**Background**
An operator flies tools and supplies to remote work sites with its own fleet, and repairs the machines itself. It needs the airframe of a heavy-lift hexacopter drone, complete with battery, power distribution and flight electronics. It fits its own six rotor drives. One person brings the machine in a van and readies it on site.

**Goals**
- Carry 15 kg, up to 350 mm tall, beneath the belly, at up to 2.5 g.
- Stow within 1.2 x 1.2 m and 0.85 m high, drives and receiver not counted.
- Stow and ready by bare hand, with no more than 40 N. Nothing may drop when let go.
- Change the battery without tools.
- Replace a damaged arm with hand tools.
- Weigh at most 16 kg with battery, without drives and payload.
- Survive a level, fully loaded touchdown at 1.4 m/s, and stand on a 15° slope.
- Come home through a light shower.

**Constraints**
- Drives: 1.5 kg each, clamped to a 40 mm round arm end with a 3 mm cross pin 35 mm from the tip. The thrust line lies 27 mm in from the tip. Each gives up to 205 N and draws 22 A in hover, or 88 A for 15 s.
- Propellers: up to 864 mm across, at least 50 mm apart, 3,000 rpm in hover. At most a third of their once-per-turn shake may reach the flight controller.
- Battery: 44.4 V, 22 Ah, 550 A, 206 x 119 x 93 mm, 5 kg.
- Payload carriers clamp to 18 mm round bars.
- Satellite receiver: 50 mm across, up to 100 g, above the frame and at least 150 mm from the main battery leads.
- Volume: 150 a year.
- Cost: about €6,000 to make, without battery and electronics, and at most €20,000 of tooling.

**Design reasoning**

**Two metres of aircraft in a van**

The propellers set the size. On a hexagon, neighbouring rotors stand as far apart as each stands from the centre, so 864 mm propellers with a 50 mm gap need at least 914 mm. I put the thrust lines at 941 mm, which leaves 77 mm. The arm tips then reach 968 mm, and the open frame is 1,936 mm across. It has to fold or come apart.

Loose arms would mean six power plugs mated in the dirt every day. Arms that swing sideways get in each other's way: with hinges 416 mm from the centre, neighbouring hinges are also 416 mm apart, and a 552 mm outer arm overruns the next one by 136 mm. Folding down uses height that the payload already demands. From the ground up I need room for the payload, a 170 mm battery box, 40 mm hangers and half the hub, which puts the arm axes at 650 mm. The fold pin lies 26 mm under the axis, so a tube hanging straight down clears the ground by 650 - 26 - 552 = 72 mm. A hinge nearer the centre would use up that clearance, and one further out would widen the stowed frame.

Four arms fold to 134°, where the hinge stops them. The two above the legs come to rest on the lower rungs at 112°.

**Tubes and hub**

Full thrust puts 205 N x 0.80 m = 164 N m into the arm beside its outer clamp. A 40 x 1.5 mm tube has a section modulus of 1,683 mm³, so it sees 97 MPa. The outer tube, with a 1 mm wall, sees 205 x 0.458 m / 1,165 mm³ = 81 MPa where it leaves its sleeve.

Carbon tube of the same section would save about 0.9 kg over the twelve arm tubes (770 cm³, 2.1 kg against 1.2 kg). By my tally the mass limit can do without that saving and the cost aim does not favour it, so I take drawn aluminium: 6061-T6 inside, and 7075-T6 for the thin outer tubes, which take the knocks.

The hub is two laser-cut 2 mm plates, 48 mm apart. A hub milled from one block would turn mostly into chips. Two split clamps, 62 mm between centres, hold each arm, and two 5 mm dowels in the inner clamp fix its roll and reach. An 80 mm bonded insert stops the clamps from crushing the tube. I estimate that the root holds about 330 N m, against 205 x 0.84 m = 172 N m.

**Keeping the hinge shut**

With the pin under the tube, lift presses the upper faces together, so the lock needn't carry lift. The fold sees 205 x 0.525 = 108 N m. The lock must resist the drive's weight at touchdown.

A threaded collar across the joint would be light, but it takes many turns, collects grit and can be left half tight. I choose a toggle. A lever on the inner sleeve pushes a link against a lug on the outer one, and passes dead centre before it rests on the tube. The link's line then lies 1.2 mm beside the lever's pin, which holds the lever down. At 1.5 kN on a 61 mm arm, the preload gives 91 N m. A level arm with its drive weighs 8.5 N m at the pin, so the joint stays shut to about 10 g.

The faces meet 48 mm above the pin. Lift and preload together pull the pin with (108 + 91) / 0.048 m - 1.5 kN = 2.65 kN, or 47 MPa in double shear on the 6 mm screw.

The link rod has a 0.7 mm pitch at one end and 0.5 mm at the other, so one turn changes its length by only 0.2 mm. The shallow back of the 7075 lever is the lock's spring.

A knock could still lift the lever and let an arm fold at touchdown with its rotor turning, so a strap holds it as well. The strap stays round the outer tube when the arm is stowed. Before the lever is shut, the strap is slid out past the lever's end, or its webbing could be caught beneath and hold the lever off the tube. In flight its loop lies over the lever's end, behind a 2 mm lip, and is pulled tight. The lever would have to rise 8 mm there to reach dead centre, and tight webbing doesn't stretch so far. A strap can be forgotten, so it is red, and all six are checked before each take-off.

The arm must not drop when the lever opens. Conical washers squeeze the hinge's tongue between two bronze washers with 3.1 kN. At a friction of 0.3 that gives 2 x 0.3 x 3,100 x 5.7 mm = 10.6 N m, against the 8.5 N m needed. With 2.6 kN it would be 8.9 N m, only 5% above the need.

**What it lands on**

Two skids, 670 mm apart and 580 mm long over their caps, spread the load better on soft ground than four feet. Four 20 x 1.5 mm struts in 7075-T6 lean out by 21.3° and act as the spring. The upper rungs are the 18 mm payload bars. Half the payload at 2.5 g is 184 N, which gives about 29 MPa over a 136 mm span.

The milled fittings are bonded or clamped to the tubes and riveted, because welding would soften the temper.

**Power, rain and shake**

The pack lies on the floor of a laser-cut 5052 box, between two acetal stops and under two straps. Behind the door, a plug pulled by hand is the main switch. Two heavy leads rise to a round circuit board between the plates; its copper thickness isn't set in the model yet. Its sockets allow 6 x 45 = 270 A steadily, and hover takes 132 A.

Two power leads and a signal lead run inside each arm and cross the hinge in one braided sleeve. A rubber disc grips them in the outer tube's mouth, so their slack moves into the inner tube as the arm shuts.

Controller and tray, 120 g together, stand on four silicone balls of 0.5 N/mm and swing at about 21 Hz. A fifth of the 50 Hz shake comes through.

At 150 a year, an injection mould for a cover 346 mm long would eat the tooling budget. Canopy and hub shell are therefore vacuum-formed and routed, which asks for draft and an even sheet. Small parts that repeat six times can bear a mould: the rubber collars and the glass-filled inserts that back the tube tips. Hinge sleeves, levers and clamps are milled. The receiver's mast is pinched onto one arm root, clear of the canopy.

**Building and mending**

Saddles, shell, board, box and legs go onto the bottom plate first. Each wired arm then slides in and is let down on its dowel, its clamp halves are bolted on, and its plug goes on from above. The top plate, electronics and canopy close the hub. To change an arm, I take off the canopy, unplug the leads that pass through the top plate, lift it off and undo that arm's clamps; the neighbours stay clamped to their saddles. Sleeves are riveted to their tubes, so a bent tube is replaced together with its sleeve.

**Against the brief**

- Propeller gap: met, 77 mm.
- Drive seat and battery fit: met, with a 3 mm hole 35 mm from the tip of a 40 mm tube, and 207 mm between the stops for the 206 mm pack.
- Payload: 15 kg at 2.5 g is met by the bars' stress (29 MPa, where 6061-T6 yields at about 240), and the joints above them are to be load-tested; a 350 mm load hangs 59 mm off the ground.
- Stowed size: met. With all arms hanging straight, the worst position, it is about 1,050 x 920 x 744 mm, inside 1,200 x 1,200 x 850 mm. With a payload on, the arms must stop there; with drives on, they would meet before 134°.
- Hand force: about 30 N estimated at the lever, and (10.6 + 8.5) / 0.53 m = 36 N to raise an arm near its tip with the hinge's nut tightened as below; to be tested, and so are the pulls that tighten a strap and part the main plug.
- Arms stay where left: a quarter in hand, but dependent on dry friction; to be tested, also with wet and with worn washers, and the nut adjusts it. A falling arm can hurt someone, so each nut is tightened until friction holds 10.6 N m, a quarter more than the weight needs. If wet washers hold less than 8.5 N m, the hinge needs another friction lining.
- Battery change without tools: met, with latch, straps and plug.
- Arm replacement with hand tools: met, though the top plate is held by 24 screws and the eight threaded posts of the canopy.
- Mass: my budget is 12.5 kg, but with aluminium tubes and plates a tally of the pieces comes nearer 14.3 kg, and the leads add about 1 kg. That is only 0.7 kg under 16 kg, too little on a rough tally, so the limit isn't shown as met: the pieces are to be worked out one by one, then weighed. Carbon arm tubes are the reserve.
- Touchdown: 39 kg at 1.4 m/s brings 38 J plus the drop during travel. I estimate 55 J before the struts yield; to be drop-tested. I expect a harder landing to bend the box floor's ears first, at their screws. The ears' own limit and the peak deceleration have yet to be worked out; if that peak passes 10 g, the arm locks need more preload.
- Slope: met. Even with the centre of mass as high as the arms, it tips at nearly 24°, against 15°.
- Current: the sockets allow hover's 132 A, but the heat it makes in the main leads and the board's copper must be worked out. Full thrust takes 528 A of the pack's 550 A, and 88 A of each arm socket's 90 A, so the 15 s peak is to be tested.
- Shake: a fifth by calculation, to be tested.
- Receiver: met, more than 180 mm from the main leads (150 asked), though one arm's own leads pass beneath it.
- Shower: to be tested. Collars and canopy shield the hub, but the battery box is open at its vents. If water reaches the pack or plug, the vents need hoods.
- Cost and tooling: not costed. Drawn tube, flat sheet and formed covers serve them; the many milled fittings work against them. Both sums are due before release, against €6,000 and €20,000.

One more need is missed: fuses for the arm feeds. Each feed needs a fuse at the board that carries 88 A for 15 s and blows before a shorted lead burns. Its rating has to be worked out, since a blown fuse stops a rotor in flight, and so does the room for six of them on a board already crowded with sockets and terminals.

The model that follows doesn't have these fuses yet. I hold back its release until that is put right.

design.py (build123d, millimetres) builds the pieces and their assembly, and ends with product, the parts list, where each made piece names the folder of its shop programs. Its other words: bodies: what moves as one, the first standing still; joins: how the copies of a body hold; joints: a tree, each at 0 in the pose drawn; stops: copies that meet at the end of a range; loops: pins that close a linkage; cables: drawn only; order: each copy with the way it comes from, and how far; show: about six seconds of the product at work; part_of: the larger machine; carries: the load of its use; yearly: how many are made in a year; spec: the ratings, loads, sizes and flows of such a product; tools: tool points with their payload; tolerances: datums, sizes and fits that matter, by piece. Part 1 of 3:

FILE: design.py
"""Heavy-lift hexacopter airframe: six umbrella-folding arms with toggle locks, canopy, battery box and skids.

The frame is sold without drives; each bare tube tip takes one, and holds the socket for its lead.
"""
import functools
import math

from build123d import *


# ---------------------------------------------------------------- sizes
M3_CLEAR, M4_CLEAR, M6_CLEAR = 3.4, 4.5, 6.6
M3_CORE, M4_CORE = 2.5, 3.3
SLIP, BOND = 0.1, 0.2  # play of a tube in a seat that pinches it, and in one where it is bonded
SLEEVE_SLIP = 0.2  # drawn arm tube may be 0.15 over size
COVER_HOLE = 4  # lets a plastic cover grow on its screws
LEAD_IN = 0.5
SLIT = 1.2
ARM_RIVET_D, LEG_RIVET_D, RIVET_PLAY = 4, 3.2, 0.1  # ISO 15977; each hole is drilled through fitting and tube at once

HUB_Z = 650
ARM_ANGLES = [30 + 60 * k for k in range(6)]
FOLDS = [131.5, 104, 102.5, 113.5, 101.5, 117.5]
ARM_D, INNER_WALL, OUTER_WALL = 40, 1.5, 1  # the tip mates with a drive's clamp for 40 mm tube
HINGE_R = 416  # from the centre to the butting faces
INNER_LENGTH, OUTER_LENGTH = 343, 540
TIP_HOLE_D, TIP_HOLE_X = 3, 35  # for the pin of the drive's clamp, so far from the tip
INSERT_PLAY = 0.4  # the anti-crush inserts are bonded in epoxy; a drawn bore may be 0.3 under size
ROOT_INSERT_LENGTH, ROOT_INSERT_BORE = 80, 34.5
TIP_INSERT_LENGTH, TIP_INSERT_WALL, TIP_DRAFT = 50, 2.4, 0.55
TIP_RECESS, TIP_WEB, GATE_FLAT, DRAIN_D, DRAIN_X = 14, 2.5, 0.6, 3, 14
TIP_SCREW_X, TIP_BOSS, TIP_PILOT = 9.5, (5, 6), 1.7
TIP_SOCKET_TURN, TIP_SIGNAL = 90, (-4.5, 4)  # the socket stands upright, so that its leads pass over and under the drive's pin; y and z of the signal lead
GRIP_T, GRIP_SQUEEZE, GRIP_Y, GRIP_Z = 4, 0.4, 4, 5  # a rubber disc holds the leads in the outer tube's mouth

# Fold hinge: x along the arm from the butting faces, z up from the tube's axis
SLEEVE_D, SLEEVE_LENGTH, SLEEVE_BORE = 44, 67, 35
TUBE_STOP = 12
BLEND, UNDER_R = 6.5, 3.25
SIDE_RIVETS_X, TOP_RIVET_X = (20, 52), 30
PINCH_W, INNER_PINCH, OUTER_PINCH, PINCH_BOTTOM = 12, 24, 29, -31
PINCH_X, PINCH_Z, PINCH_SEAT, PINCH_SEAT_D = (49, 61), -26.5, 5.5, 6.5
SLIT_D, SLIT_X, SLIT_Z = 100, 66, -43  # the slit is the sweep of a saw about this point
FOLD_Z, KNUCKLE_R, KNUCKLE_FLAT, FOLD_PIN_D = -26, 7, 3.2, 6
FORK_W, FORK_LENGTH, FORK_DEPTH, FORK_BEVEL = 29.6, 14, 9.5, 3
TONGUE_W, TONGUE_LENGTH, RELIEF_R = 13, 17, 8
BUSH_D, BUSH_LENGTH, BUSH_PROUD = 8, 6, 0.5  # ISO 3547, PTFE-lined; sold oversize for an H7 seat, drawn as pressed in
# Brake: two conical washers draw screw and nut with 3.1 kN, and a keyed thrust sleeve pinches the tongue between two friction washers.
# At a friction of 0.3 that gives 10.6 N m, against the 8.5 N m of a level arm with a drive of 1.5 kg
FRICTION_D, FRICTION_BORE, FRICTION_T = 14, 8.2, 1
SPRING_D, SPRING_BORE, SPRING_T, SPRING_SET = 14, 6.4, 1.5, 1.82  # DIN 6796 for M6: so high as tightened, and 2.0 when free
THRUST_D, THRUST_FLANGE, THRUST_GAP, THRUST_PROUD, KEY_PLAY = 9, 2.5, 0.4, 1.8, 0.1
FOLD_SHOULDER, FOLD_NECK, FOLD_THREAD = 30, 2.4, 9.5  # ISO 7379
FOLD_STOP, RUNG_STOP = 134, 112.4  # the tongue meets the fork; arms 2 and 5 meet a rung first

# Toggle lock
LEVER_PIVOT, LINK_PIVOT = (-1, 34), (11, 33.7)
LEVER_LUG_R, LINK_LUG_R, EYE_R = 5.5, 5, 5.5
LEVER_LUG_W, LEVER_LUG_LENGTH, LEVER_LUG_FOOT = 17.6, 20, 26
LINK_LUG_W, LINK_LUG_LENGTH, LINK_LUG_FOOT = 12.4, 26, 22.5
EYE_SLOT, EYE_SLOT_Z = 6.4, 26
PIN_D, PIN_PLAY, PIN_END_PLAY, PIN_CHAMFER, PIN_THREAD = 6, 0.04, 0.2, 0.3, 7.5
LEVER_THROW = 76
STRAIN = 0.05
LEVER_W, LEVER_INSIDE, LEVER_TAIL_W, LEVER_HEEL_W = 23, 18, 18, 16
LEVER_HEEL, LEVER_END, LEVER_WAIST = -9, 108, (62, 68)
LEVER_TOP, LEVER_ROOF, LEVER_POCKET_END = 10.5, 7.5, 62
LEVER_LIP = (3, 2)  # length and height; it keeps the strap from slipping off the lever's end
LEVER_STRAP_X, LEVER_STRAP_W = 87, 16  # drawn as stowed, round the outer tube alone; in flight it is pulled tight over the lever too
LEVER_RIB, LEVER_BLEND = 4, 8  # the shallow back is the lock's spring: it gives 0.4 at 1.5 kN, and so takes up wear; drawn straight
CHEEK_R, EAR_R = 5.5, 6
EYE_T, EYE_NECK, EYE_THREAD = 6, 13, 8.5
ROD_D, ROD_LENGTH, ROD_THREAD = 4, 51, 9
ROD_FLATS, ROD_FLAT_LENGTH = 3.2, 6  # for a spanner
ROD_PITCHES = (0.7, 0.5)  # one turn changes the link by their difference; it is set to 1.5 kN (30 N at the lever's tip) in low-strength thread lock
ROD_OFFSET = 1  # the rod starts so far toward the coarse eye: the four turns that take up play and spring carry it 2 into the fine one

PLATE_T, PLATE_GAP, PLATE_INSET = 2, 48, 4.5
DECK = PLATE_GAP / 2 + PLATE_T
CLAMP_R, CLAMP_T, CLAMP_W, CLAMP_GAP, CLAMP_BOLT_Y = (70, 132), 16, 60, 1, 25
CLAMP_SEAT, CLAMP_THREAD = (8, 4.5), 12  # counterbore of the clamp bolt, and its thread in the saddle
PLATE_SCREW_Y, PLATE_THREAD, PLATE_PILOT = 16.5, 7.2, 8.5  # each saddle and each half is screwed to its plate
DOWEL_D, DOWEL_LENGTH, DOWEL_Z = 5, 10, 17  # ISO 2338; two in each inner clamp fix the arm's roll and reach, and tie it to both plates
DOWEL_SEAT, DOWEL_TUBE_HOLE, DOWEL_PLATE_HOLE = 4.98, 5.1, 5.3
ARM_WINDOW = (101, 34, 26)  # radius, length, width
BAY_WINDOW = [(78, -6), (132, -32), (132, 32), (78, 6)]  # between two arms; a key reaches the legs' and the box's screws through it
DECK_OPENING, GROMMET_HOLE = 110, 40  # with the tray off, plugs, lugs and board come out upward through the deck
TRIM_T, TRIM_GRIP = 1, 3  # rubber on the edges that leads pass
POST_XY = [(x * i, y * j) for x, y in ((146, 41), (70, 122)) for i in (1, -1) for j in (1, -1)]
POST_HEIGHT, POST_STUD = 26, 8

# Covers: a quarter of each plan, from the nose round to the side
DRAFT = 3
CANOPY_PLAN = [(173, 47), (146, 85), (120, 131), (69, 142), (32, 171)]
CANOPY_WALL, CANOPY_CORNER, CANOPY_CREASE = 1.8, 9, 4.3
APRON_Z, SKIRT_Z, APRON_Y = 2, 27, (48, 72)  # the skirt drops to an apron at nose and tail
CANOPY_ROWS = [  # x, height of the spine, (y, z) of ridge, its foot, shoulder and brim, height at CANOPY_SPAN
    (-190, 36, (62, 36), (84, 34), (106, 32), (136, 28), 20),
    (-146, 57, (62, 55), (84, 51), (106, 49), (136, 45), 34),
    (-90, 72, (60, 71), (80, 64), (102, 60), (132, 52), 39),
    (-30, 80, (52, 79), (71, 70), (97, 66), (128, 54), 42),
    (30, 79, (46, 81), (65, 71), (93, 67), (128, 54), 42),
    (90, 67, (42, 73), (61, 63), (89, 62), (128, 52), 39),
    (146, 50, (37, 57), (56, 51), (84, 50), (128, 45), 33),
    (190, 32, (32, 37), (52, 34), (82, 33), (128, 29), 20),
]
CANOPY_SPAN, CANOPY_STATIONS = 190, (48, 68, 96, 130)
LAND_D = 7.5  # flat seat under each canopy screw
SHELL_PLAN = [(165, 43), (152, 53), (122, 105), (114, 124), (66, 134), (30, 158)]
SHELL_WALL, SHELL_FLOOR, SHELL_TOP, SHELL_CORNER, SHELL_EDGE, SHELL_FLANGE = 1.5, 1.6, 31, 6, 3.5, 17
SHELL_HOLE = 46
SHELL_LEAD, LEAD_HOLE = (-118, 114.5, 16), 8  # where the receiver's lead leaves the shell, ahead of the mast
COLLAR_R, COLLAR_SPIGOT, COLLAR_LENGTH = 161, 6, 15
COLLAR_D, COLLAR_NOSE_D, COLLAR_BORE, COLLAR_WALL = 53, 51, 39.1, 1.7

# Mast, on the root of arm 3
MAST_ARM, MAST_R, MAST_D, MAST_BORE = 2, 204, 16, 13
MAST_CLAMP_D, MAST_CLAMP_T, MAST_FOOT, MAST_BLEND = 45, 16, 29, 4.25
MAST_TOP = 94
MAST_STUD, MAST_RELIEF = (6, 8), (4.4, 2)  # diameter and length
DISC_D, DISC_T, DISC_HUB, DISC_SPIGOT, DISC_HOLE = 50, 2, 3, 8, 8

TRACK, LEAN, STRUT_X = 670, 21.3, 68
STRUT_D, RUNG_D, SKID_D, LEG_WALL = 20, 18, 22, 1
STRUT_WALL = 1.5
SKID_LENGTH, RUNG_Z, BRACE_Z = 570, 232, 440
RUNG_SLOT_W, RUNG_SLOTS = 8, ((-29.5, 23), (0, 28), (29.5, 23))  # middle and length of each slot in the lower rung
CAP_D, CAP_LENGTH, CAP_END, CAP_BORE, CAP_MOUTH_D = 32, 60, 5, 21.4, 29
CAP_GROOVES, CAP_GROOVE = (12, 24), (4, 1.5)
TEE_WALL, TEE_LENGTH, TEE_STUB, TEE_STOP, TEE_RIVET_X = 1.5, 32, 25, 11, 18.5
TEE_LUG, TEE_LUG_W, TEE_LUG_T, TEE_SCREW_Y, TEE_BLEND = 23, 10, 6, 18, 4.25
FOOT_SLEEVE_D, FOOT_LENGTH, FOOT_SOCKET_D, FOOT_TOP = 25, 38, 23, 33
FOOT_EAR_X, FOOT_EAR_Z, FOOT_EAR_R, FOOT_EAR_T, FOOT_RIVET_Z, FOOT_SLIT_Z = 16, 28.5, 4.5, 8, 18, 22
SOCKET_D, SOCKET_LENGTH, SOCKET_STOP, SOCKET_RIVET = 23, 62, 12, 44
SOCKET_BLOCK, SOCKET_CORNER, SOCKET_SCREW_X = (42, 26, 11), 4, 16.5

# Battery box
BOX_L, BOX_W, BOX_H = 282, 196, 170
PANEL_T, FLOOR_T, BEND_K = 1.2, 2, 0.38
HANGER_LENGTH, HANGER_X, FLANGE_HOLE_Y, DRIVER_HOLE = 40, 38, 88, 8.5
FLANGE_W, FLANGE_X = 16, 126
CORNER_POST, END_THREAD, END_PILOT = 8, 8, 11
SIDE_SCREW_Z, END_SCREW_Z = 64, 52
LOUVRE, LOUVRE_ANGLE, LOUVRE_PITCH, LOUVRE_COUNT = (48, 6), 40, (72, 18), (4, 7)
SIDE_WINDOW, SIDE_WINDOW_AT, SIDE_WEB = (24, 36), (-119, 18), 3
VENT, VENT_PITCH, VENT_COUNT = (110, 7), 16, 6
EAR_ROOT, EAR_KNEE, EAR_TIP, ARCH = 115, (32, 104), (52, 86), (24, 118)  # x of the floor's ears; x and y of the arch between them
ROOF_WINDOW, ROOF_SLOT, ROOF_CORNER, ROOF_WINDOW_X, ROOF_SLOT_X = (84, 140), (32, 40), 10, 74, -4
DOOR_PIN_D, DOOR_SETBACK, DOOR_EYE_R, DOOR_WASHER, DOOR_PLAY = 4, 8, 5, 0.8, 0.2
CLIP_GROOVE, DOOR_PIN_END = (3.2, 0.65), 2.5  # DIN 6799 size 3.2
LATCH_Y, LATCH_CUT, LATCH_RIVET_Z = -78, (24, 13), 13  # a captive quarter-turn latch
LATCH_PLATE, LATCH_BARREL, LATCH_TONGUE, LATCH_WING = (30, 36, 1.5), 12, (16, 10, 2), (22, 3, 10)
STRAP_X, STRAP_W, STRAP_T = 55, 25, 1.5
BATTERY, BATTERY_X, PAD_T = (206, 119, 93), 8, 2
STOP_T, STOP_LENGTH, STOP_SCREW_Y, STOP_PLAY = 8, 90, 35, 0.5  # the pack lies between two bars
MAIN_PLUG, MAIN_NOSE, MAIN_PLUG_X, MAIN_LEAD_Y = (30, 40, 20), (14, 34, 16), -50, 8.5  # anti-spark pair with 12 mm contacts
MAIN_DROP, MAIN_EAR_Y = 18, 24  # its axis lies so far under the roof

# Electrics under the covers
BOARD_D, BOARD_OPENING, BOARD_T, BOARD_SPACER, BOARD_HOLE_R = 106, 32, 3.2, 9, 47.5
BOARD_HOLE_ANGLES = (60, 120, 240, 300)
TERMINAL, TERMINAL_Y, TERMINAL_PINS, TERMINAL_PITCH = (26, 16, 10), 26, (10, 6), 2.54  # press-fit, tapped M6
TERMINAL_PIN, TERMINAL_PIN_HOLE = 1.13, 1.5  # solid square pins, 1.6 over their corners, in plated holes to IEC 60352-5
LUG_W, LUG_T, LUG_BARREL = 14, 2.5, (10, 20)  # DIN 46235 size 25, bent square
XT90, XT90_NOSE, XT90_PITCH, XT90_PIN_HOLE = (6, 21, 10.5), (10, 18.5, 8.5), 10.9, 6.2  # Amass XT90: length, width, height
XT90_R, XT90_PLUG_LENGTH, XT90_LEAD_Z, XT90_FLANGE = 42, 18, 13.5, (25, 2)  # the angled plug lifts off with its leads still in the tube's mouth
PLUG_GRIP = 0.04  # a plug's nose is so much wider than its socket, for the grip of its sprung contacts
XT30, XT30_X, XT30_PITCH, XT30_PIN_HOLE = (5.2, 10.2, 10), 30, 5, 1.8  # Amass XT30
DAMPER_D, DAMPER_H, DAMPER_NECK, DAMPER_LIP, DAMPER_R = 14, 12, 6.5, (10, 1.5), 66  # 120 g on four balls of 0.5 N/mm swing at 21 Hz; the rotors shake at 50 and 100
TRAY_W, TRAY_ARM, TRAY_T = 52, 14, 2
CONTROLLER = (73, 47, 17)
MODULE_R = 104
POWER_MODULE, BUS_HUB, RADIO = (34, 53, 14), (42, 60, 14), (42, 62, 19)
POWER_ARM, BUS_ARM, RADIO_ARM = 5, 1, 3
PORT_PITCH, PORT_DEPTH = 11, 4
MAIN_LEAD_D, ARM_LEAD_D, SIGNAL_D, LOOM_D, FEED_D = 11.5, 5.5, 3, 3, 2.4  # silicone leads of 4 and 10 AWG; two-core and four-core cable; 18 AWG
RECEIVER_PLUG, RECEIVER_PLUG_SUNK = 10, 3
LOOM_R = 76.5  # the ring that the deck's looms lie on

# ---------------------------------------------------------------- sizes that follow
SIN, COS, TAN = (f(math.radians(LEAN)) for f in (math.sin, math.cos, math.tan))
ARM_HOLE, LEG_HOLE = ARM_RIVET_D + RIVET_PLAY, LEG_RIVET_D + RIVET_PLAY
ROOT_INSERT_D, TIP_INSERT_D = (ARM_D - 2 * wall - INSERT_PLAY for wall in (INNER_WALL, OUTER_WALL))
DOWEL_X = CLAMP_R[0] - (HINGE_R - TUBE_STOP - INNER_LENGTH)  # from the inner tube's root
CHEEK_Y = TONGUE_W / 2 + FRICTION_T  # one cheek and the thrust sleeve bear on the friction washers here
THRUST_CHEEK_Y, NUT_Y = CHEEK_Y + THRUST_FLANGE + THRUST_GAP, FORK_W / 2 + THRUST_PROUD
SPRING_Y = 3 - FORK_W / 2  # the springs' seat is sunk in the cheek
SKID_Z = CAP_D / 2
LEG_TOP = (HUB_Z - DECK - SKID_Z) / COS  # where a strut's axis meets the bottom plate
SOCKET_Y = TRACK / 2 - LEG_TOP * SIN
STRUT_LENGTH = LEG_TOP - SOCKET_STOP - SKID_D / 2
RUNG_LENGTH = 2 * (STRUT_X - TEE_STOP)
TEE_R, STUB_R = STRUT_D / 2 + TEE_WALL, RUNG_D / 2 + TEE_WALL
TEE_SHOULDER, FOOT_SHOULDER = STUB_R + LEAD_IN, FOOT_SLEEVE_D / 2 + LEAD_IN
ROOF_Z = HUB_Z - DECK - HANGER_LENGTH - PANEL_T
FLOOR_Z = ROOF_Z - BOX_H
BOX_Z = FLOOR_Z + BOX_H / 2
CORNER_X, CORNER_Y = BOX_L / 2 - PANEL_T - CORNER_POST / 2, BOX_W / 2 - PANEL_T - CORNER_POST / 2
DOOR_XY = (DOOR_SETBACK - BOX_L / 2, CORNER_Y - CORNER_POST / 2 - DOOR_SETBACK)
DOOR_H = BOX_H - 2 * DOOR_WASHER - DOOR_PLAY
DOOR_GRIP = FLOOR_T + BOX_H + PANEL_T
EAR_RISE = (SKID_Z + (BRACE_Z + TEE_LUG_T / 2) * COS - FLOOR_Z + FLOOR_T) / SIN  # from the floor's crease to the strut's axis
EAR_CREASE = TRACK / 2 - (BRACE_Z + TEE_LUG_T / 2) * SIN - EAR_RISE * COS
EAR_BEND = EAR_CREASE - 2 * FLOOR_T * math.tan(math.radians(LEAN / 2))
MAST_LENGTH = MAST_TOP - DISC_T - DISC_HUB - MAST_FOOT
MAST_BORE_DEPTH = MAST_LENGTH - 10
MAST_HOLE_Z = MAST_LENGTH - MAST_BORE_DEPTH + LEAD_HOLE / 2 - LEAD_IN  # the lead leaves at the bore's floor, and so does rain
LAND_Z = DECK + POST_HEIGHT
BOARD_Z = BOARD_SPACER - PLATE_GAP / 2
BOARD_TOP = BOARD_Z + BOARD_T
PLUG_Z = BOARD_TOP + XT90[0]
LUG_Z = BOARD_TOP + TERMINAL[2]
TRAY_Z = DECK + DAMPER_H
STOP_X = [BATTERY_X + side * (BATTERY[0] / 2 + STOP_PLAY + STOP_T / 2) for side in (-1, 1)]
LOW = (Align.CENTER, Align.CENTER, Align.MIN)
HIGH = (Align.CENTER, Align.CENTER, Align.MAX)
X, Y, Z = Vector(1, 0, 0), Vector(0, 1, 0), Vector(0, 0, 1)


def polar(radius, degrees):
    return radius * math.cos(math.radians(degrees)), radius * math.sin(math.radians(degrees))


def bearing(a, b):
    return math.degrees(math.atan2(b[1] - a[1], b[0] - a[0]))


def touch(point, centre, radius, side):
    """Where a line from the point touches the circle; side 1 keeps the circle on its right."""
    dx, dy = polar(radius, bearing(centre, point) - side * math.degrees(math.acos(radius / math.dist(point, centre))))
    return centre[0] + dx, centre[1] + dy


def facing(point, way):
    """A place at the point whose z looks that way."""
    return Plane(origin=point, z_dir=way).location


# Locked, the lever's ears lie on the outer tube, 5 degrees past dead centre: the link's line lies 1.2 beside the lever's pin, twice what the bushes' friction holds.
LOCKED_Z = math.sqrt(ARM_D**2 - EYE_SLOT**2) / 2 + EAR_R
LOCKED_ANGLE = math.degrees(math.asin((LOCKED_Z - LEVER_PIVOT[1]) / LEVER_THROW))
LOCKED_PIN = (LEVER_PIVOT[0] + polar(LEVER_THROW, LOCKED_ANGLE)[0], LOCKED_Z)
LINK_LENGTH, LOCKED_KNEE = math.dist(LINK_PIVOT, LOCKED_PIN), bearing(LINK_PIVOT, LOCKED_PIN) - LOCKED_ANGLE


def toggle(fold):
    """For a fold angle: the link's lower pin, and how steeply lever and link rise from their pins."""
    dx, dz = polar(math.dist((0, FOLD_Z), LINK_PIVOT), bearing((0, FOLD_Z), LINK_PIVOT) - fold)
    pin = (dx, FOLD_Z + dz)
    span = math.dist(LEVER_PIVOT, pin)
    lever = bearing(LEVER_PIVOT, pin) + math.degrees(math.acos((LEVER_THROW**2 + span**2 - LINK_LENGTH**2) / (2 * LEVER_THROW * span)))
    dx, dz = polar(LEVER_THROW, lever)
    return pin, lever, bearing(pin, (LEVER_PIVOT[0] + dx, LEVER_PIVOT[1] + dz))


# ---------------------------------------------------------------- arms and hinges
def tube(d, wall, length, holes=()):
    """A tube along x from 0, with holes (x, way, diameter) through one wall."""
    with BuildPart() as part:
        with BuildSketch(Plane.YZ):
            Circle(d / 2)
            Circle(d / 2 - wall, mode=Mode.SUBTRACT)
        extrude(amount=length)
        for x, way, hole_d in holes:
            with Locations(facing(X * x + way * d / 2, way)):
                Hole(hole_d / 2, d / 2)
    return part.part


OUTER_RIVETS = [(x, Y * side) for x in SIDE_RIVETS_X for side in (1, -1)]
INNER_RIVETS = OUTER_RIVETS + [(TOP_RIVET_X, Z)]
INNER_TUBE_HOLES = [(INNER_LENGTH + TUBE_STOP - x, way, ARM_HOLE) for x, way in INNER_RIVETS] + [(DOWEL_X, way, DOWEL_TUBE_HOLE) for way in (Z, -Z)]
OUTER_TUBE_HOLES = [(x - TUBE_STOP, way, ARM_HOLE) for x, way in OUTER_RIVETS] + [(OUTER_LENGTH - TIP_HOLE_X, way, TIP_HOLE_D) for way in (Y, -Y)]


def make_inner_tube():
    return tube(ARM_D, INNER_WALL, INNER_LENGTH, INNER_TUBE_HOLES)


def make_outer_tube():
    return tube(ARM_D, OUTER_WALL, OUTER_LENGTH, OUTER_TUBE_HOLES)


def make_root_insert():
    with BuildPart() as insert:
        Cylinder(ROOT_INSERT_D / 2, ROOT_INSERT_LENGTH, align=LOW)
        chamfer(insert.edges().group_by(Axis.Z)[-1], 0.3)
        Cylinder(ROOT_INSERT_BORE / 2, ROOT_INSERT_LENGTH, align=LOW, mode=Mode.SUBTRACT)
        with Locations(facing((ROOT_INSERT_D / 2, 0, DOWEL_X), X)):
            Hole(DOWEL_TUBE_HOLE / 2, ROOT_INSERT_D)
    return insert.part


def xt90_outline(width, height):
    """The keyed face of an XT90 plug: two corners of one end are cut off."""
    with BuildSketch() as outline:
        Rectangle(height, width)
        chamfer(outline.vertices().group_by(Axis.Y)[0], height / 4)
    return outline.sketch


def tip_insert_moulding():
    """Backs the tube under the drive's clamp; the drive's socket is screwed to its web, which has two drains."""
    r, inside, slope = TIP_INSERT_D / 2, TIP_INSERT_D / 2 - TIP_INSERT_WALL, math.tan(math.radians(TIP_DRAFT))
    front, back = TIP_RECESS * slope, (TIP_INSERT_LENGTH - TIP_RECESS) * slope
    socket = Plane.XY.rotated((0, 0, TIP_SOCKET_TURN))
    with BuildPart() as insert:
        with BuildSketch(Plane.XZ) as section:
            Polygon((0, -TIP_RECESS - TIP_WEB), (inside, -TIP_RECESS - TIP_WEB), (inside + 2 * back, -TIP_INSERT_LENGTH), (r - back - LEAD_IN, -TIP_INSERT_LENGTH),
                    (r - back, LEAD_IN - TIP_INSERT_LENGTH), (r, -TIP_RECESS), (r - front, 0), (inside + 2 * front, 0), (inside, -TIP_RECESS), (0, -TIP_RECESS), align=None)
            fillet([v for v in section.vertices() if abs(v.X - inside) < 1e-6], 0.6)
        revolve(axis=Axis.Z)
        with BuildSketch(Plane.XZ):  # a flat keeps the gate's scar off the tube
            flat = r - GATE_FLAT
            Polygon((flat - back, -TIP_INSERT_LENGTH), (r + 1, -TIP_INSERT_LENGTH), (r + 1, 0), (flat - front, 0), (flat, -TIP_RECESS), align=None)
        extrude(amount=r, both=True, mode=Mode.SUBTRACT)
        with BuildSketch(socket.offset(-TIP_RECESS - TIP_WEB)), GridLocations(2 * TIP_SCREW_X, 0, 2, 1):
            Circle(TIP_BOSS[0] / 2)
        extrude(amount=-TIP_BOSS[1], taper=1)
        with BuildSketch(socket.offset(-TIP_RECESS)), GridLocations(2 * TIP_SCREW_X, 0, 2, 1):
            Circle(TIP_PILOT / 2)
        extrude(amount=-TIP_WEB - TIP_BOSS[1] - 1, taper=-TIP_DRAFT, mode=Mode.SUBTRACT)
        with BuildSketch():
            add(xt90_outline(XT90[1] + 0.4, XT90[2] + 0.4), rotation=TIP_SOCKET_TURN)
            with GridLocations(2 * DRAIN_X, 0, 2, 1):
                Circle(DRAIN_D / 2)
        extrude(amount=-TIP_INSERT_LENGTH, mode=Mode.SUBTRACT)
    return insert.part


def make_tip_insert():
    with BuildPart() as insert:
        add(tip_insert_moulding())
        with Locations(facing((0, TIP_INSERT_D / 2, -TIP_HOLE_X), Y)):
            Hole(TIP_HOLE_D / 2, TIP_INSERT_D)
    return insert.part


def make_lead_grip():
    """Squeezed into the tube, it closes on the three leads and keeps rain out."""
    with BuildSketch() as outline:
        Circle((ARM_D - 2 * OUTER_WALL + GRIP_SQUEEZE) / 2)
        with GridLocations(0, 2 * GRIP_Y, 1, 2):
            Circle(ARM_LEAD_D / 2, mode=Mode.SUBTRACT)
        with Locations((-GRIP_Z, 0)):
            Circle(SIGNAL_D / 2, mode=Mode.SUBTRACT)
    return flat_piece(outline.sketch, GRIP_T)


def ring_with_lugs(d, lugs, blend):
    """A circle with lugs (width, how far up or down) that blend into it."""
    with BuildSketch() as outline:
        Circle(d / 2)
        for width, reach in lugs:
            with Locations((0, reach / 2)):
                Rectangle(width, abs(reach))
        widths = [width / 2 for width, _ in lugs]
        fillet([v for v in outline.vertices() if abs(math.hypot(v.X, v.Y) - d / 2) < 1e-4 and any(abs(abs(v.X) - w) < 1e-4 for w in widths)], blend)
    return outline.sketch


def sleeve_side(way):
    """Side view of a sleeve; way is -1 for the inner one and 1 for the outer."""
    pivot, lug_length, foot = (LINK_PIVOT, LINK_LUG_LENGTH, LINK_LUG_FOOT) if way > 0 else (LEVER_PIVOT, LEVER_LUG_LENGTH, LEVER_LUG_FOOT)
    lug_r, pinch = (LINK_LUG_R, OUTER_PINCH) if way > 0 else (LEVER_LUG_R, INNER_PINCH)
    knuckle, chin = (0, FOLD_Z), FOLD_Z - KNUCKLE_R
    brow, crown = (-way * KNUCKLE_FLAT, FOLD_Z + KNUCKLE_R), SLEEVE_D / 2 + 0.5
    front, back, root = (0, foot), (way * (lug_length + 1.5), crown), TONGUE_LENGTH if way > 0 else FORK_LENGTH
    if way > 0:
        heel = (root, -SLEEVE_D / 2 - UNDER_R)
        under = [heel, touch(heel, knuckle, KNUCKLE_R, 1)]
    else:
        under = [(-root, chin + FORK_BEVEL), (FORK_BEVEL - root, chin), (0, chin)]
    with BuildSketch() as side:
        corners = [knuckle, touch(brow, knuckle, KNUCKLE_R, -way), brow, (0, brow[1]), front, touch(front, pivot, lug_r, way), touch(back, pivot, lug_r, -way), back,
                   (way * SLEEVE_LENGTH, crown), (way * SLEEVE_LENGTH, chin - 1), (way * root, chin - 1), *under]
        Polygon(*corners[::-way], align=None)
        with Locations(pivot):
            Circle(lug_r)
        with Locations(knuckle):
            Circle(KNUCKLE_R)
        waist = SLEEVE_LENGTH - pinch - root
        with Locations((way * (root + waist / 2), -SLEEVE_D)):
            RectangleRounded(waist, SLEEVE_D, UNDER_R, mode=Mode.SUBTRACT)
    return side.sketch


def sleeve_blank(way, knuckle_w, knuckle_length, lug_w, lug_length, lug_hole, rivets):
    """What both hinge halves share: barrel, lugs, tube seat, pinch slit and rivet holes."""
    pivot = LINK_PIVOT if way > 0 else LEVER_PIVOT
    with BuildPart() as sleeve:
        for lug, start, end in (((PINCH_W, PINCH_BOTTOM), knuckle_length, SLEEVE_LENGTH),
                                ((knuckle_w, FOLD_Z - KNUCKLE_R - 1), -KNUCKLE_R - 1, knuckle_length),
                                ((lug_w, pivot[1] + LEVER_LUG_R + 1), -KNUCKLE_R - 1, lug_length)):
            extrude(Plane.YZ.offset(way * start) * ring_with_lugs(SLEEVE_D, [lug], BLEND), amount=way * (end - start))
        extrude(Plane.XZ * sleeve_side(way), amount=SLEEVE_D, both=True, mode=Mode.INTERSECT)
        with Locations(facing(X * way * SLEEVE_LENGTH, X * way)):
            CounterSinkHole((ARM_D + SLEEVE_SLIP) / 2, (ARM_D + SLEEVE_SLIP) / 2 + LEAD_IN, SLEEVE_LENGTH - TUBE_STOP, 90)
        with Locations(facing((0, 0, 0), -X * way)):  # the leads' way, with its edge broken
            CounterSinkHole(SLEEVE_BORE / 2, SLEEVE_BORE / 2 + LEAD_IN, TUBE_STOP + 1, 90)
        with BuildSketch(Plane.YZ):  # slot between the lug's two ears
            with Locations((0, EYE_SLOT_Z + 10)):
                SlotCenterToCenter(20, EYE_SLOT, rotation=90)
        extrude(amount=lug_length + 1, both=True, mode=Mode.SUBTRACT)
        with Locations(facing((way * SLIT_X, 0, SLIT_Z), Y)):
            Cylinder(SLIT_D / 2, SLIT, mode=Mode.SUBTRACT)
        with Locations(*(facing((way * x, -PINCH_SEAT - 5, PINCH_Z), -Y) for x in PINCH_X)):
            CounterBoreHole(M3_CLEAR / 2, PINCH_SEAT_D / 2, 5, 5 + PINCH_SEAT)
            Hole(3 / 2, 2 * PINCH_W)
        with Locations(*(facing(X * way * x + out * SLEEVE_D / 2, out) for x, out in rivets)):
            Hole(ARM_HOLE / 2, 5)
        with Locations(facing((pivot[0], lug_w, pivot[1]), Y)):
            Hole(lug_hole / 2, 2 * lug_w)
    return sleeve.part


def make_inner_sleeve():
    with BuildPart() as sleeve:
        add(sleeve_blank(-1, FORK_W, FORK_LENGTH, LEVER_LUG_W, LEVER_LUG_LENGTH, BUSH_D, INNER_RIVETS))
        with Locations((0, (THRUST_CHEEK_Y - CHEEK_Y) / 2, FOLD_Z)):
            Box(2 * FORK_DEPTH, THRUST_CHEEK_Y + CHEEK_Y, SLEEVE_D, mode=Mode.SUBTRACT)
        with Locations(facing((0, SPRING_Y, FOLD_Z), -Y)):
            Cylinder(RELIEF_R, SLEEVE_D / 2, align=LOW, mode=Mode.SUBTRACT)
        with Locations(facing((0, FORK_W, FOLD_Z), Y)):
            Hole((FOLD_PIN_D + PIN_PLAY) / 2, 2 * FORK_W)
            Hole(THRUST_D / 2, FORK_W)
    return sleeve.part


def make_outer_sleeve():
    with BuildPart() as sleeve:
        add(sleeve_blank(1, TONGUE_W, TONGUE_LENGTH, LINK_LUG_W, LINK_LUG_LENGTH, PIN_D, OUTER_RIVETS))
        with Locations(*(facing((0, side * TONGUE_W / 2, FOLD_Z), Y * side) for side in (1, -1))):
            Cylinder(RELIEF_R, SLEEVE_D / 2, align=LOW, mode=Mode.SUBTRACT)
        with Locations(facing((0, TONGUE_W, FOLD_Z), Y)):
            Hole(BUSH_D / 2, 2 * TONGUE_W)
    return sleeve.part


def thrust_flange_outline():
    """Its square tail lies against the back of the fork, so that the brake's drag never reaches the nut."""
    with BuildSketch() as outline:
        Circle(FRICTION_D / 2)
        Rectangle(FORK_DEPTH - KEY_PLAY, FRICTION_D, align=(Align.MAX, Align.CENTER))
    return outline.sketch


def make_thrust_sleeve():
    """Slides in one cheek and carries the fold screw there; z = 0 bears on a friction washer, and the nut on the other end."""
    with BuildPart() as sleeve:
        extrude(thrust_flange_outline(), amount=THRUST_FLANGE)
        Cylinder((THRUST_D - PIN_PLAY) / 2, NUT_Y - CHEEK_Y, align=LOW)
        chamfer(sleeve.edges().group_by(Axis.Z)[-1], PIN_CHAMFER)
        Hole((FOLD_PIN_D + PIN_PLAY) / 2)
    return sleeve.part


def lever_side():
    with BuildSketch() as side:
        Polygon((LEVER_HEEL, LEVER_TOP), (LEVER_HEEL, LEVER_ROOF), touch((LEVER_HEEL, LEVER_ROOF), (0, 0), CHEEK_R, -1), (0, 0), (0, LEVER_RIB), (LEVER_THROW, LEVER_RIB),
                (LEVER_THROW, 0), (LEVER_THROW + EAR_R + 3, 0), (LEVER_THROW + EAR_R + 12, LEVER_ROOF), (LEVER_END, LEVER_ROOF),
                (LEVER_END, LEVER_TOP + LEVER_LIP[1]), (LEVER_END - LEVER_LIP[0], LEVER_TOP + LEVER_LIP[1]), (LEVER_END - LEVER_LIP[0], LEVER_TOP), align=None)
        Circle(CHEEK_R)
        with Locations((LEVER_THROW, 0)):
            Circle(EAR_R)
        fillet([v for v in side.vertices() if abs(v.Y - LEVER_RIB) < 1e-6 and 0 < v.X < LEVER_THROW], LEVER_BLEND)
        fillet([v for v in side.vertices() if abs(v.Y) < 1e-6 and abs(v.X - LEVER_THROW - EAR_R) < 1e-6], UNDER_R)
    return side.sketch


def lever_plan():
    waist, tail = LEVER_WAIST
    half = [(LEVER_HEEL, LEVER_HEEL_W / 2), (-CHEEK_R, LEVER_W / 2), (waist, LEVER_W / 2), (tail, LEVER_TAIL_W / 2), (LEVER_END, LEVER_TAIL_W / 2)]
    with BuildSketch() as plan:
        Polygon(*[(x, -y) for x, y in half], *half[::-1], align=None)
        fillet(plan.vertices().group_by(Axis.X)[-1], 2)
    return plan.sketch


def lever_channel():
    """Wide for the sleeves' lugs, then narrow for the link's eye."""
    with BuildSketch() as channel:
        with Locations((LEVER_POCKET_END, 0)):
            RectangleRounded(LEVER_POCKET_END - LEVER_HEEL + 10, LEVER_INSIDE, UNDER_R, align=(Align.MAX, Align.CENTER))
        Rectangle(LEVER_END, EYE_SLOT, align=(Align.MIN, Align.CENTER))
    return channel.sketch


def make_lever():
    """A channel that lies over the link; x runs from its own pin to the link's."""
    with BuildPart() as lever:
        extrude(Plane.XZ * lever_side(), amount=LEVER_W, both=True)
        extrude(lever_plan(), amount=2 * LEVER_TOP, both=True, mode=Mode.INTERSECT)
        extrude(Plane.XY.offset(LEVER_ROOF) * lever_channel(), amount=-2 * LEVER_TOP, mode=Mode.SUBTRACT)
        with Locations(*(facing((x, LEVER_W, 0), Y) for x in (0, LEVER_THROW))):
            Hole(PIN_D / 2, 2 * LEVER_W)
    return lever.part


def toggle_pin(grip):
    """Tapped M4 at both ends, for a button screw each."""
    with BuildPart() as pin:
        Cylinder((PIN_D - PIN_PLAY) / 2, grip + PIN_END_PLAY)
        chamfer(pin.edges().filter_by(GeomType.CIRCLE), PIN_CHAMFER)
        Hole(M4_CORE / 2)
        with Locations(*(facing(Z * side * (grip + PIN_END_PLAY) / 2, Z * side) for side in (1, -1))):
            Hole(4 / 2, PIN_THREAD)
    return pin.part


def make_lever_pin():
    return toggle_pin(LEVER_W)


def make_knee_pin():
    return toggle_pin(LEVER_TAIL_W)


def make_lug_pin():
    return toggle_pin(LINK_LUG_W)


def link_eye_outline():
    with BuildSketch() as outline:
        Circle(EYE_R)
        with Locations((EYE_NECK / 2, 0)):
            Rectangle(EYE_NECK, EYE_T)
        fillet([v for v in outline.vertices() if 0 < v.X < EYE_R], UNDER_R)
    return outline.sketch


def link_eye():
    with BuildPart() as eye:
        extrude(link_eye_outline(), amount=EYE_T / 2, both=True)
        Hole(BUSH_D / 2)
        with Locations(facing(X * EYE_NECK, X)):
            Hole(ROD_D / 2, EYE_THREAD)
            Hole(M4_CORE / 2, EYE_NECK)
    return eye.part


def make_coarse_eye():
    return link_eye()


def make_fine_eye():
    return link_eye()


def make_link_rod():
    with BuildPart() as rod:
        Cylinder(ROD_D / 2, ROD_LENGTH)
        chamfer(rod.edges().filter_by(GeomType.CIRCLE), LEAD_IN)
        with GridLocations(ROD_FLATS + ROD_D, 0, 2, 1):
            Box(ROD_D, ROD_D, ROD_FLAT_LENGTH, mode=Mode.SUBTRACT)
    return rod.part


# ---------------------------------------------------------------- hub
def full_plan(quarter):
    half = quarter + [(-x, y) for x, y in quarter[::-1]]
    return half + [(-x, -y) for x, y in half]


def shell_outline(inset, corner):
    with BuildSketch() as outline:
        Polygon(*full_plan(SHELL_PLAN), align=None)
        if inset:
            offset(amount=-inset, kind=Kind.INTERSECTION)
        fillet(outline.vertices(), corner)
    return outline.sketch


def quartet(x, y):
    return [(x * i, y * j) for i in (1, -1) for j in (1, -1)]


def turned(point, degrees):
    x, y = polar(math.hypot(*point), bearing((0, 0), point) + degrees)
    return x, y


CLAMP_BOLT_XY = [turned((r, side * CLAMP_BOLT_Y), a) for a in ARM_ANGLES for r in CLAMP_R for side in (1, -1)]
PLATE_SCREW_XY = [turned((r, side * PLATE_SCREW_Y), a) for a in ARM_ANGLES for r in CLAMP_R for side in (1, -1)]
DOWEL_XY = [polar(CLAMP_R[0], a) for a in ARM_ANGLES]
SOCKET_SCREW_XY = [(i * STRUT_X + k * SOCKET_SCREW_X, j * SOCKET_Y) for j in (-1, 1) for i in (-1, 1) for k in (-1, 1)]
BOARD_HOLE_XY = [polar(BOARD_HOLE_R, a) for a in BOARD_HOLE_ANGLES]
DAMPER_XY = [polar(DAMPER_R, a) for a in BOARD_HOLE_ANGLES]
HANGER_XY = quartet(HANGER_X, FLANGE_HOLE_Y)


def hub_plate_outline(opening, bays, *more_holes):
    """Each of more_holes is a diameter and its places."""
    with BuildSketch() as bay:
        Polygon(*BAY_WINDOW, align=None)
        fillet(bay.vertices(), 3)
    with BuildSketch() as plate:
        add(shell_outline(PLATE_INSET, SHELL_CORNER))
        Circle(opening / 2, mode=Mode.SUBTRACT)
        with PolarLocations(ARM_WINDOW[0], 6, ARM_ANGLES[0]):
            RectangleRounded(*ARM_WINDOW[1:], 6, mode=Mode.SUBTRACT)
        for angle in bays:
            add(bay.sketch, rotation=angle, mode=Mode.SUBTRACT)
        for d, places in ((M3_CLEAR, POST_XY), (M4_CLEAR, PLATE_SCREW_XY), (DOWEL_PLATE_HOLE, DOWEL_XY), *more_holes):
            with Locations(*places):
                Circle(d / 2, mode=Mode.SUBTRACT)
    return plate.sketch


def flat_piece(outline, thickness):
    with BuildPart() as piece:
        extrude(outline, amount=thickness)
    return piece.part


def make_bottom_plate():
    return flat_piece(hub_plate_outline(GROMMET_HOLE, (0, 180), (M3_CLEAR, BOARD_HOLE_XY), (M4_CLEAR, SOCKET_SCREW_XY + HANGER_XY)), PLATE_T)


def make_top_plate():
    return flat_piece(hub_plate_outline(DECK_OPENING, range(0, 360, 60), (DAMPER_NECK, DAMPER_XY)), PLATE_T)


def clamp_outline():
    with BuildSketch() as outline:
        with Locations((0, CLAMP_GAP / 2)):
            Rectangle(CLAMP_W, (PLATE_GAP - CLAMP_GAP) / 2, align=LOW[1:])
        Circle((ARM_D + SLIP) / 2, mode=Mode.SUBTRACT)
    return outline.sketch


def clamp_blank():
    """What saddle and half share: the tube's seat, and a back that is screwed and doweled to its plate."""
    with BuildPart() as blank:
        extrude(Plane.YZ * clamp_outline(), amount=CLAMP_T / 2, both=True)
        with Locations((0, 0, PLATE_GAP / 2)):
            Hole(DOWEL_SEAT / 2, PLATE_GAP / 2)
            with GridLocations(0, 2 * PLATE_SCREW_Y, 1, 2):
                Hole(4 / 2, PLATE_THREAD)
                Hole(M4_CORE / 2, PLATE_PILOT)
    return blank.part


def make_clamp_half():
    with BuildPart() as half:
        add(clamp_blank())
        with Locations((0, 0, PLATE_GAP / 2)), GridLocations(0, 2 * CLAMP_BOLT_Y, 1, 2):
            CounterBoreHole(M4_CLEAR / 2, CLAMP_SEAT[0] / 2, CLAMP_SEAT[1], PLATE_GAP)
    return half.part


def make_clamp_saddle():
    with BuildPart() as saddle:
        add(clamp_blank())
        with Locations(*(facing((0, side * CLAMP_BOLT_Y, CLAMP_GAP / 2), -Z) for side in (1, -1))):
            Hole(4 / 2, CLAMP_THREAD)
            Hole(M4_CORE / 2, PLATE_GAP)
    return saddle.part


def dome(wall):
    """The canopy's sculpted top, set in by wall: a spine that parts into two ridges toward the nose, and a shoulder on each side."""
    inward, down = wall / 6, 1.05 * wall  # the wall keeps its thickness on the slopes
    stations = [*CANOPY_STATIONS, CANOPY_SPAN]
    sections = []
    for x, spine, *marks, edge in CANOPY_ROWS:
        half = [*((y - inward, z) for y, z in marks), (CANOPY_SPAN, edge)]
        points = [Vector(x, y, z - down) for y, z in [*((-y, z) for y, z in half[::-1]), (0, spine), *half]]
        top = Edge.make_spline(points, parameters=[*(-s for s in stations[::-1]), 0, *stations])
        sections.append(Wire([top, *Wire.make_polygon([points[-1], (x, CANOPY_SPAN, -10), (x, -CANOPY_SPAN, -10), points[0]], close=False).edges()]))
    return Solid.make_loft(sections)


@functools.cache
def canopy_body(wall):
    """The canopy as a solid; with wall, the room inside it."""
    with BuildPart() as body:
        with BuildSketch(Plane.XY.offset(APRON_Z)) as plan:
            Polygon(*full_plan(CANOPY_PLAN), align=None)
            fillet(plan.vertices(), CANOPY_CORNER)
            if wall:
                offset(amount=-wall)
        extrude(amount=95, taper=DRAFT)
        add(dome(wall), mode=Mode.INTERSECT)
        fillet(max(body.faces().filter_by(GeomType.BSPLINE), key=lambda f: f.area).outer_wire().edges(), CANOPY_CREASE - wall)
        with Locations(*((x, y, LAND_Z + CANOPY_WALL - wall) for x, y in POST_XY)):
            Cone(LAND_D / 2 + 0.6 * wall, LAND_D / 2 + 0.6 * wall + 5, 8, align=LOW, mode=Mode.SUBTRACT)
    return body.part


def make_canopy():
    low, high = APRON_Y
    with BuildPart() as canopy:
        add(canopy_body(0))
        add(canopy_body(CANOPY_WALL), mode=Mode.SUBTRACT)
        with BuildSketch(Plane.YZ):  # the skirt is trimmed to clear the collars
            Polygon((low, APRON_Z), (low, APRON_Z - 1), (CANOPY_SPAN, APRON_Z - 1), (CANOPY_SPAN, SKIRT_Z), (high, SKIRT_Z), align=None)
            mirror(about=Plane.YZ)
        extrude(amount=CANOPY_SPAN, both=True, mode=Mode.SUBTRACT)
        with Locations(*((x, y, LAND_Z + 5) for x, y in POST_XY)):
            Hole(COVER_HOLE / 2, 10)
    return canopy.part


@functools.cache
def shell_body(wall):
    """The hub shell as a solid; with wall, the room inside it."""
    bottom = -DECK if wall else -DECK - SHELL_FLOOR
    with BuildPart() as body:
        with BuildSketch(Plane.XY.offset(bottom)):
            add(shell_outline(0, SHELL_CORNER))
            if wall:
                offset(amount=-wall * (1 - math.tan(math.radians(DRAFT))))
        extrude(amount=SHELL_TOP - bottom, taper=-DRAFT)
        fillet(body.edges().group_by(Axis.Z)[0], SHELL_EDGE - wall)
    return body.part


SHELL_LEAD_WAY = Vector(*polar(1, 270 - bearing(*SHELL_PLAN[2:4])), 0)  # square to that facet


def make_hub_shell():
    with BuildPart() as shell:
        add(shell_body(0))
        add(shell_body(SHELL_WALL), mode=Mode.SUBTRACT)
        extrude(shell_outline(SHELL_FLANGE, SHELL_CORNER), amount=-2 * DECK, mode=Mode.SUBTRACT)
        with Locations(*(facing((*polar(COLLAR_R + 2, a), 0), (*polar(1, a), 0)) for a in ARM_ANGLES)):
            Hole(SHELL_HOLE / 2, 9)
        with Locations(facing(Vector(SHELL_LEAD) + SHELL_LEAD_WAY * 5, SHELL_LEAD_WAY)):
            Hole(LEAD_HOLE / 2, 9)
        with Locations(*((x, y, -DECK) for x, y in POST_XY)):
            Hole(COVER_HOLE / 2, 5)
    return shell.part


def make_collar():
    """Its lip grips the tube, and its spigot fills the shell's hole."""
    bore, lip, spigot = COLLAR_BORE / 2, COLLAR_BORE / 2 + COLLAR_WALL, SHELL_HOLE / 2 - 0.2
    with BuildPart() as collar:
        with BuildSketch(Plane.XZ) as section:
            Polygon((bore + LEAD_IN, -COLLAR_SPIGOT), (spigot - LEAD_IN, -COLLAR_SPIGOT), (spigot, 1 - COLLAR_SPIGOT), (spigot, 0), (COLLAR_D / 2, 0),
                    (COLLAR_NOSE_D / 2, COLLAR_LENGTH), (COLLAR_NOSE_D / 2 - COLLAR_WALL, COLLAR_LENGTH), (COLLAR_NOSE_D / 2 - COLLAR_WALL - 0.2, 5),
                    (lip + 0.2, 5), (lip, COLLAR_LENGTH - 3), (bore + LEAD_IN, COLLAR_LENGTH - 3), (bore, COLLAR_LENGTH - 4), (bore, 1 - COLLAR_SPIGOT), align=None)
            fillet(section.vertices().group_by(Axis.Y)[-1], 0.6)
        revolve(axis=Axis.Z)
    return collar.part


def mast_clamp_outline():
    return ring_with_lugs(MAST_CLAMP_D, [(MAST_D, MAST_FOOT), (PINCH_W, PINCH_BOTTOM)], MAST_BLEND)

def make_mast_clamp():
    with BuildPart() as clamp:
        extrude(Plane.YZ * mast_clamp_outline(), amount=MAST_CLAMP_T / 2, both=True)
        with Locations(facing(X * MAST_CLAMP_T / 2, X)):
            CounterSinkHole((ARM_D + SLIP) / 2, (ARM_D + SLIP) / 2 + LEAD_IN, MAST_CLAMP_T, 90)
        with Locations((0, 0, -SLEEVE_D / 2)):
            Box(2 * MAST_CLAMP_T, SLIT, SLEEVE_D / 2, mode=Mode.SUBTRACT)
        with Locations(facing((0, -PINCH_SEAT - 5, PINCH_Z), -Y)):
            CounterBoreHole(M3_CLEAR / 2, PINCH_SEAT_D / 2, 5, 5 + PINCH_SEAT)
            Hole(3 / 2, 2 * PINCH_W)
        with Locations((0, 0, MAST_FOOT)):
            Hole(MAST_STUD[0] / 2, MAST_FOOT / 2)
    return clamp.part


def make_mast_rod():
    (d, length), (root, relief) = MAST_STUD, MAST_RELIEF
    with BuildPart() as rod:
        with BuildSketch(Plane.XZ):
            Polygon((0, -length), (d / 2 - 0.7, -length), (d / 2, 0.7 - length), (d / 2, -relief), (root / 2, -relief), (root / 2, 0), (MAST_D / 2, 0),
                    (MAST_D / 2, MAST_LENGTH), (MAST_BORE / 2, MAST_LENGTH), (MAST_BORE / 2, MAST_LENGTH - MAST_BORE_DEPTH), (0, MAST_LENGTH - MAST_BORE_DEPTH), align=None)
        revolve(axis=Axis.Z)
        with Locations(facing((0, -MAST_D / 2, MAST_HOLE_Z), -Y)):
            Hole(LEAD_HOLE / 2, MAST_D / 2 - 2)
    return rod.part


def make_mast_disc():
    spigot = (MAST_BORE - BOND) / 2
    with BuildPart() as disc:
        with BuildSketch(Plane.XZ):
            Polygon((DISC_HOLE / 2, -DISC_SPIGOT), (spigot - LEAD_IN, -DISC_SPIGOT), (spigot, LEAD_IN - DISC_SPIGOT), (spigot, 0), (MAST_D / 2, 0), (MAST_D / 2 + DISC_HUB, DISC_HUB),
                    (DISC_D / 2, DISC_HUB), (DISC_D / 2, DISC_HUB + DISC_T), (DISC_HOLE / 2, DISC_HUB + DISC_T), align=None)
        revolve(axis=Axis.Z)
    return disc.part


# ---------------------------------------------------------------- legs
STRUT_HOLES = [(z - SKID_D / 2, Y * side, LEG_HOLE) for z, side in ((FOOT_RIVET_Z, -1), (RUNG_Z, 1), (BRACE_Z, -1), (LEG_TOP - SOCKET_RIVET, -1))]
RUNG_HOLES = [(x, -Y, LEG_HOLE) for x in (TEE_RIVET_X - TEE_STOP, RUNG_LENGTH - TEE_RIVET_X + TEE_STOP)]
SKID_HOLES = [(SKID_LENGTH / 2 + side * STRUT_X, -Y, LEG_HOLE) for side in (-1, 1)]


def make_strut():
    return tube(STRUT_D, STRUT_WALL, STRUT_LENGTH, STRUT_HOLES)


def make_rung():
    return tube(RUNG_D, LEG_WALL, RUNG_LENGTH, RUNG_HOLES)


def make_lower_rung():
    with BuildPart() as rung:
        add(make_rung())
        with BuildSketch():
            for x, length in RUNG_SLOTS:
                with Locations((RUNG_LENGTH / 2 + x, 0)):
                    SlotOverall(length, RUNG_SLOT_W)
        extrude(amount=RUNG_D, mode=Mode.SUBTRACT)
    return rung.part


def make_skid():
    return tube(SKID_D, LEG_WALL, SKID_LENGTH, SKID_HOLES)


def make_skid_cap():
    width, depth = CAP_GROOVE
    with BuildPart() as cap:
        with BuildSketch(Plane.XZ) as section:
            Polygon((0, 0), (CAP_D / 2, 0), (CAP_D / 2, 0.6 * CAP_LENGTH), (CAP_MOUTH_D / 2, CAP_LENGTH), (CAP_BORE / 2 + LEAD_IN, CAP_LENGTH),
                    (CAP_BORE / 2, CAP_LENGTH - 1), (CAP_BORE / 2, CAP_END), (0, CAP_END), align=None)
            fillet(section.vertices().group_by(Axis.Y)[0].sort_by(Axis.X)[-1], 4)
            with Locations(*((CAP_D / 2, z) for z in CAP_GROOVES)):
                Ellipse(depth, width / 2, mode=Mode.SUBTRACT)
        revolve(axis=Axis.Z)
    return cap.part


def tee_outline(lug):
    """The ring's middle is squared off toward the stub."""
    with BuildSketch() as outline:
        Circle(TEE_R)
        Rectangle(TEE_R, 2 * TEE_R, align=(Align.MIN, Align.CENTER))
        if lug:
            Rectangle(TEE_LUG_W, TEE_LUG, align=(Align.CENTER, Align.MIN))
            fillet([v for v in outline.vertices() if abs(abs(v.X) - TEE_LUG_W / 2) < 1e-6], TEE_BLEND)
    return outline.sketch


def rung_tee(rivet_side, lug):
    """A ring on the strut, along z, and a socket for the rung, along x."""
    with BuildPart() as tee:
        Cylinder(TEE_R, TEE_LENGTH)
        extrude(tee_outline(False), amount=TEE_SHOULDER, both=True)
        with Locations(facing(X * TEE_STUB, X)):
            Cylinder(STUB_R, TEE_STUB - TEE_R, align=HIGH)
        if lug:  # the box's floor rests on it
            extrude(tee_outline(True), amount=TEE_LUG_T / 2, both=True)
            with Locations((0, TEE_SCREW_Y, 0)):
                Hole(3 / 2)
        with Locations(facing(Z * TEE_LENGTH / 2, Z), facing(-Z * TEE_LENGTH / 2, -Z)):
            CounterSinkHole((STRUT_D + BOND) / 2, (STRUT_D + BOND) / 2 + LEAD_IN, TEE_LENGTH, 90)
        with Locations(facing(X * TEE_STUB, X)):
            CounterSinkHole((RUNG_D + BOND) / 2, (RUNG_D + BOND) / 2 + LEAD_IN, TEE_STUB - TEE_STOP, 90)
        with Locations(facing(Y * rivet_side * TEE_R, Y * rivet_side), facing((TEE_RIVET_X, -STUB_R, 0), -Y)):
            Hole(LEG_HOLE / 2, 4)
    return tee.part


def make_rung_tee():
    return rung_tee(1, False)


def make_brace_tee():
    return rung_tee(-1, True)


def foot_ears_plan():
    with BuildSketch() as plan:
        Circle(FOOT_SOCKET_D / 2)
        Rectangle(2 * (FOOT_EAR_X + FOOT_EAR_R), FOOT_EAR_T)
        fillet([v for v in plan.vertices() if abs(v.X) < FOOT_SOCKET_D / 2 and abs(abs(v.Y) - FOOT_EAR_T / 2) < 1e-6], UNDER_R)
    return plan.sketch


def foot_ears_side():
    with BuildSketch() as side:
        with Locations((0, FOOT_EAR_Z)):
            SlotCenterToCenter(2 * FOOT_EAR_X, 2 * FOOT_EAR_R)
    return side.sketch


def make_skid_tee():
    """A sleeve on the skid, along x, and a slit socket for the strut, along z."""
    with BuildPart() as tee:
        extrude(foot_ears_plan(), amount=FOOT_TOP)
        extrude(Plane.XZ * foot_ears_side(), amount=FOOT_SOCKET_D, both=True, mode=Mode.INTERSECT)
        Cylinder(FOOT_SOCKET_D / 2, FOOT_TOP, align=LOW)
        Box(FOOT_SLEEVE_D, FOOT_SLEEVE_D, FOOT_SHOULDER, align=LOW)
        Cylinder(FOOT_SLEEVE_D / 2, FOOT_LENGTH, rotation=(0, 90, 0))
        with Locations(facing(X * FOOT_LENGTH / 2, X), facing(-X * FOOT_LENGTH / 2, -X)):
            CounterSinkHole((SKID_D + BOND) / 2, (SKID_D + BOND) / 2 + LEAD_IN, FOOT_LENGTH, 90)
        with Locations((0, 0, FOOT_TOP)):
            CounterSinkHole((STRUT_D + SLIP) / 2, (STRUT_D + SLIP) / 2 + LEAD_IN, FOOT_TOP, 90)
        with Locations((0, 0, FOOT_SLIT_Z)):
            Box(2 * FOOT_LENGTH, SLIT, FOOT_TOP, align=LOW, mode=Mode.SUBTRACT)
        with Locations(*(facing((side * FOOT_EAR_X, -FOOT_EAR_T / 2, FOOT_EAR_Z), -Y) for side in (1, -1))):
            Hole(M3_CLEAR / 2, FOOT_EAR_T / 2)
            Hole(3 / 2, FOOT_EAR_T)
        with Locations(facing(-Y * FOOT_SLEEVE_D / 2, -Y), facing((0, -FOOT_SOCKET_D / 2, FOOT_RIVET_Z), -Y)):
            Hole(LEG_HOLE / 2, 4)
    return tee.part


def make_leg_socket():
    """z along the strut; the slanted top lies against the bottom plate."""
    length, width, under = SOCKET_BLOCK
    top = Plane(origin=(0, 0, 0), x_dir=X, z_dir=(0, -SIN, COS))
    with BuildPart() as socket:
        with BuildSketch(Plane.XY.offset(-under)):
            RectangleRounded(length, width, SOCKET_CORNER)
        extrude(amount=2 * under)
        with Locations((0, 0, -under)):
            Cylinder(SOCKET_D / 2, SOCKET_LENGTH - under, align=HIGH)
        split(bisect_by=top, keep=Keep.BOTTOM)
        with Locations(facing(-Z * SOCKET_LENGTH, -Z)):
            CounterSinkHole((STRUT_D + BOND) / 2, (STRUT_D + BOND) / 2 + LEAD_IN, SOCKET_LENGTH - SOCKET_STOP, 90)
        with Locations(top), Locations((SOCKET_SCREW_X, 0), (-SOCKET_SCREW_X, 0)):
            Hole(4 / 2, 2 * under)
        with Locations(facing((0, -SOCKET_D / 2, -SOCKET_RIVET), -Y)):
            Hole(LEG_HOLE / 2, 4)
    return socket.part


# ---------------------------------------------------------------- battery box
def allowance(thickness, angle):
    """Flat length of a bend whose inner radius is one thickness."""
    return math.radians(angle) * thickness * (1 + BEND_K)


def folded(blank, thickness, start, angle):
    """The blank with all that lies beyond y = start and y = -start bent up."""
    stretch = allowance(thickness, angle)
    with BuildPart() as flat:
        extrude(blank, amount=thickness)
    with BuildPart() as piece:
        add(flat.part)
        Box(2 * BOX_L, 2 * start, BOX_L, mode=Mode.INTERSECT)
        ends = piece.faces().filter_by(Plane.XZ).group_by(Axis.Y)
        for side, faces in ((1, ends[-1]), (-1, ends[0])):
            line = Axis((0, side * start, 2 * thickness), X * side)
            revolve(faces, line, angle)
            flanges = split(flat.part, Plane(origin=Y * side * (start + stretch), z_dir=Y * side), mode=Mode.PRIVATE)
            add([flange.translate(-Y * side * stretch).rotate(line, angle) for flange in flanges.solids()])
    return piece.part


SIDE_BEND, DOOR_BEND = BOX_H / 2 - 2 * PANEL_T, DOOR_H / 2 - 2 * PANEL_T


def on_flange(start, depth):
    """y in the blank of a place on a square flange, so far from the panel's outer face."""
    return start + allowance(PANEL_T, 90) + depth - 2 * PANEL_T
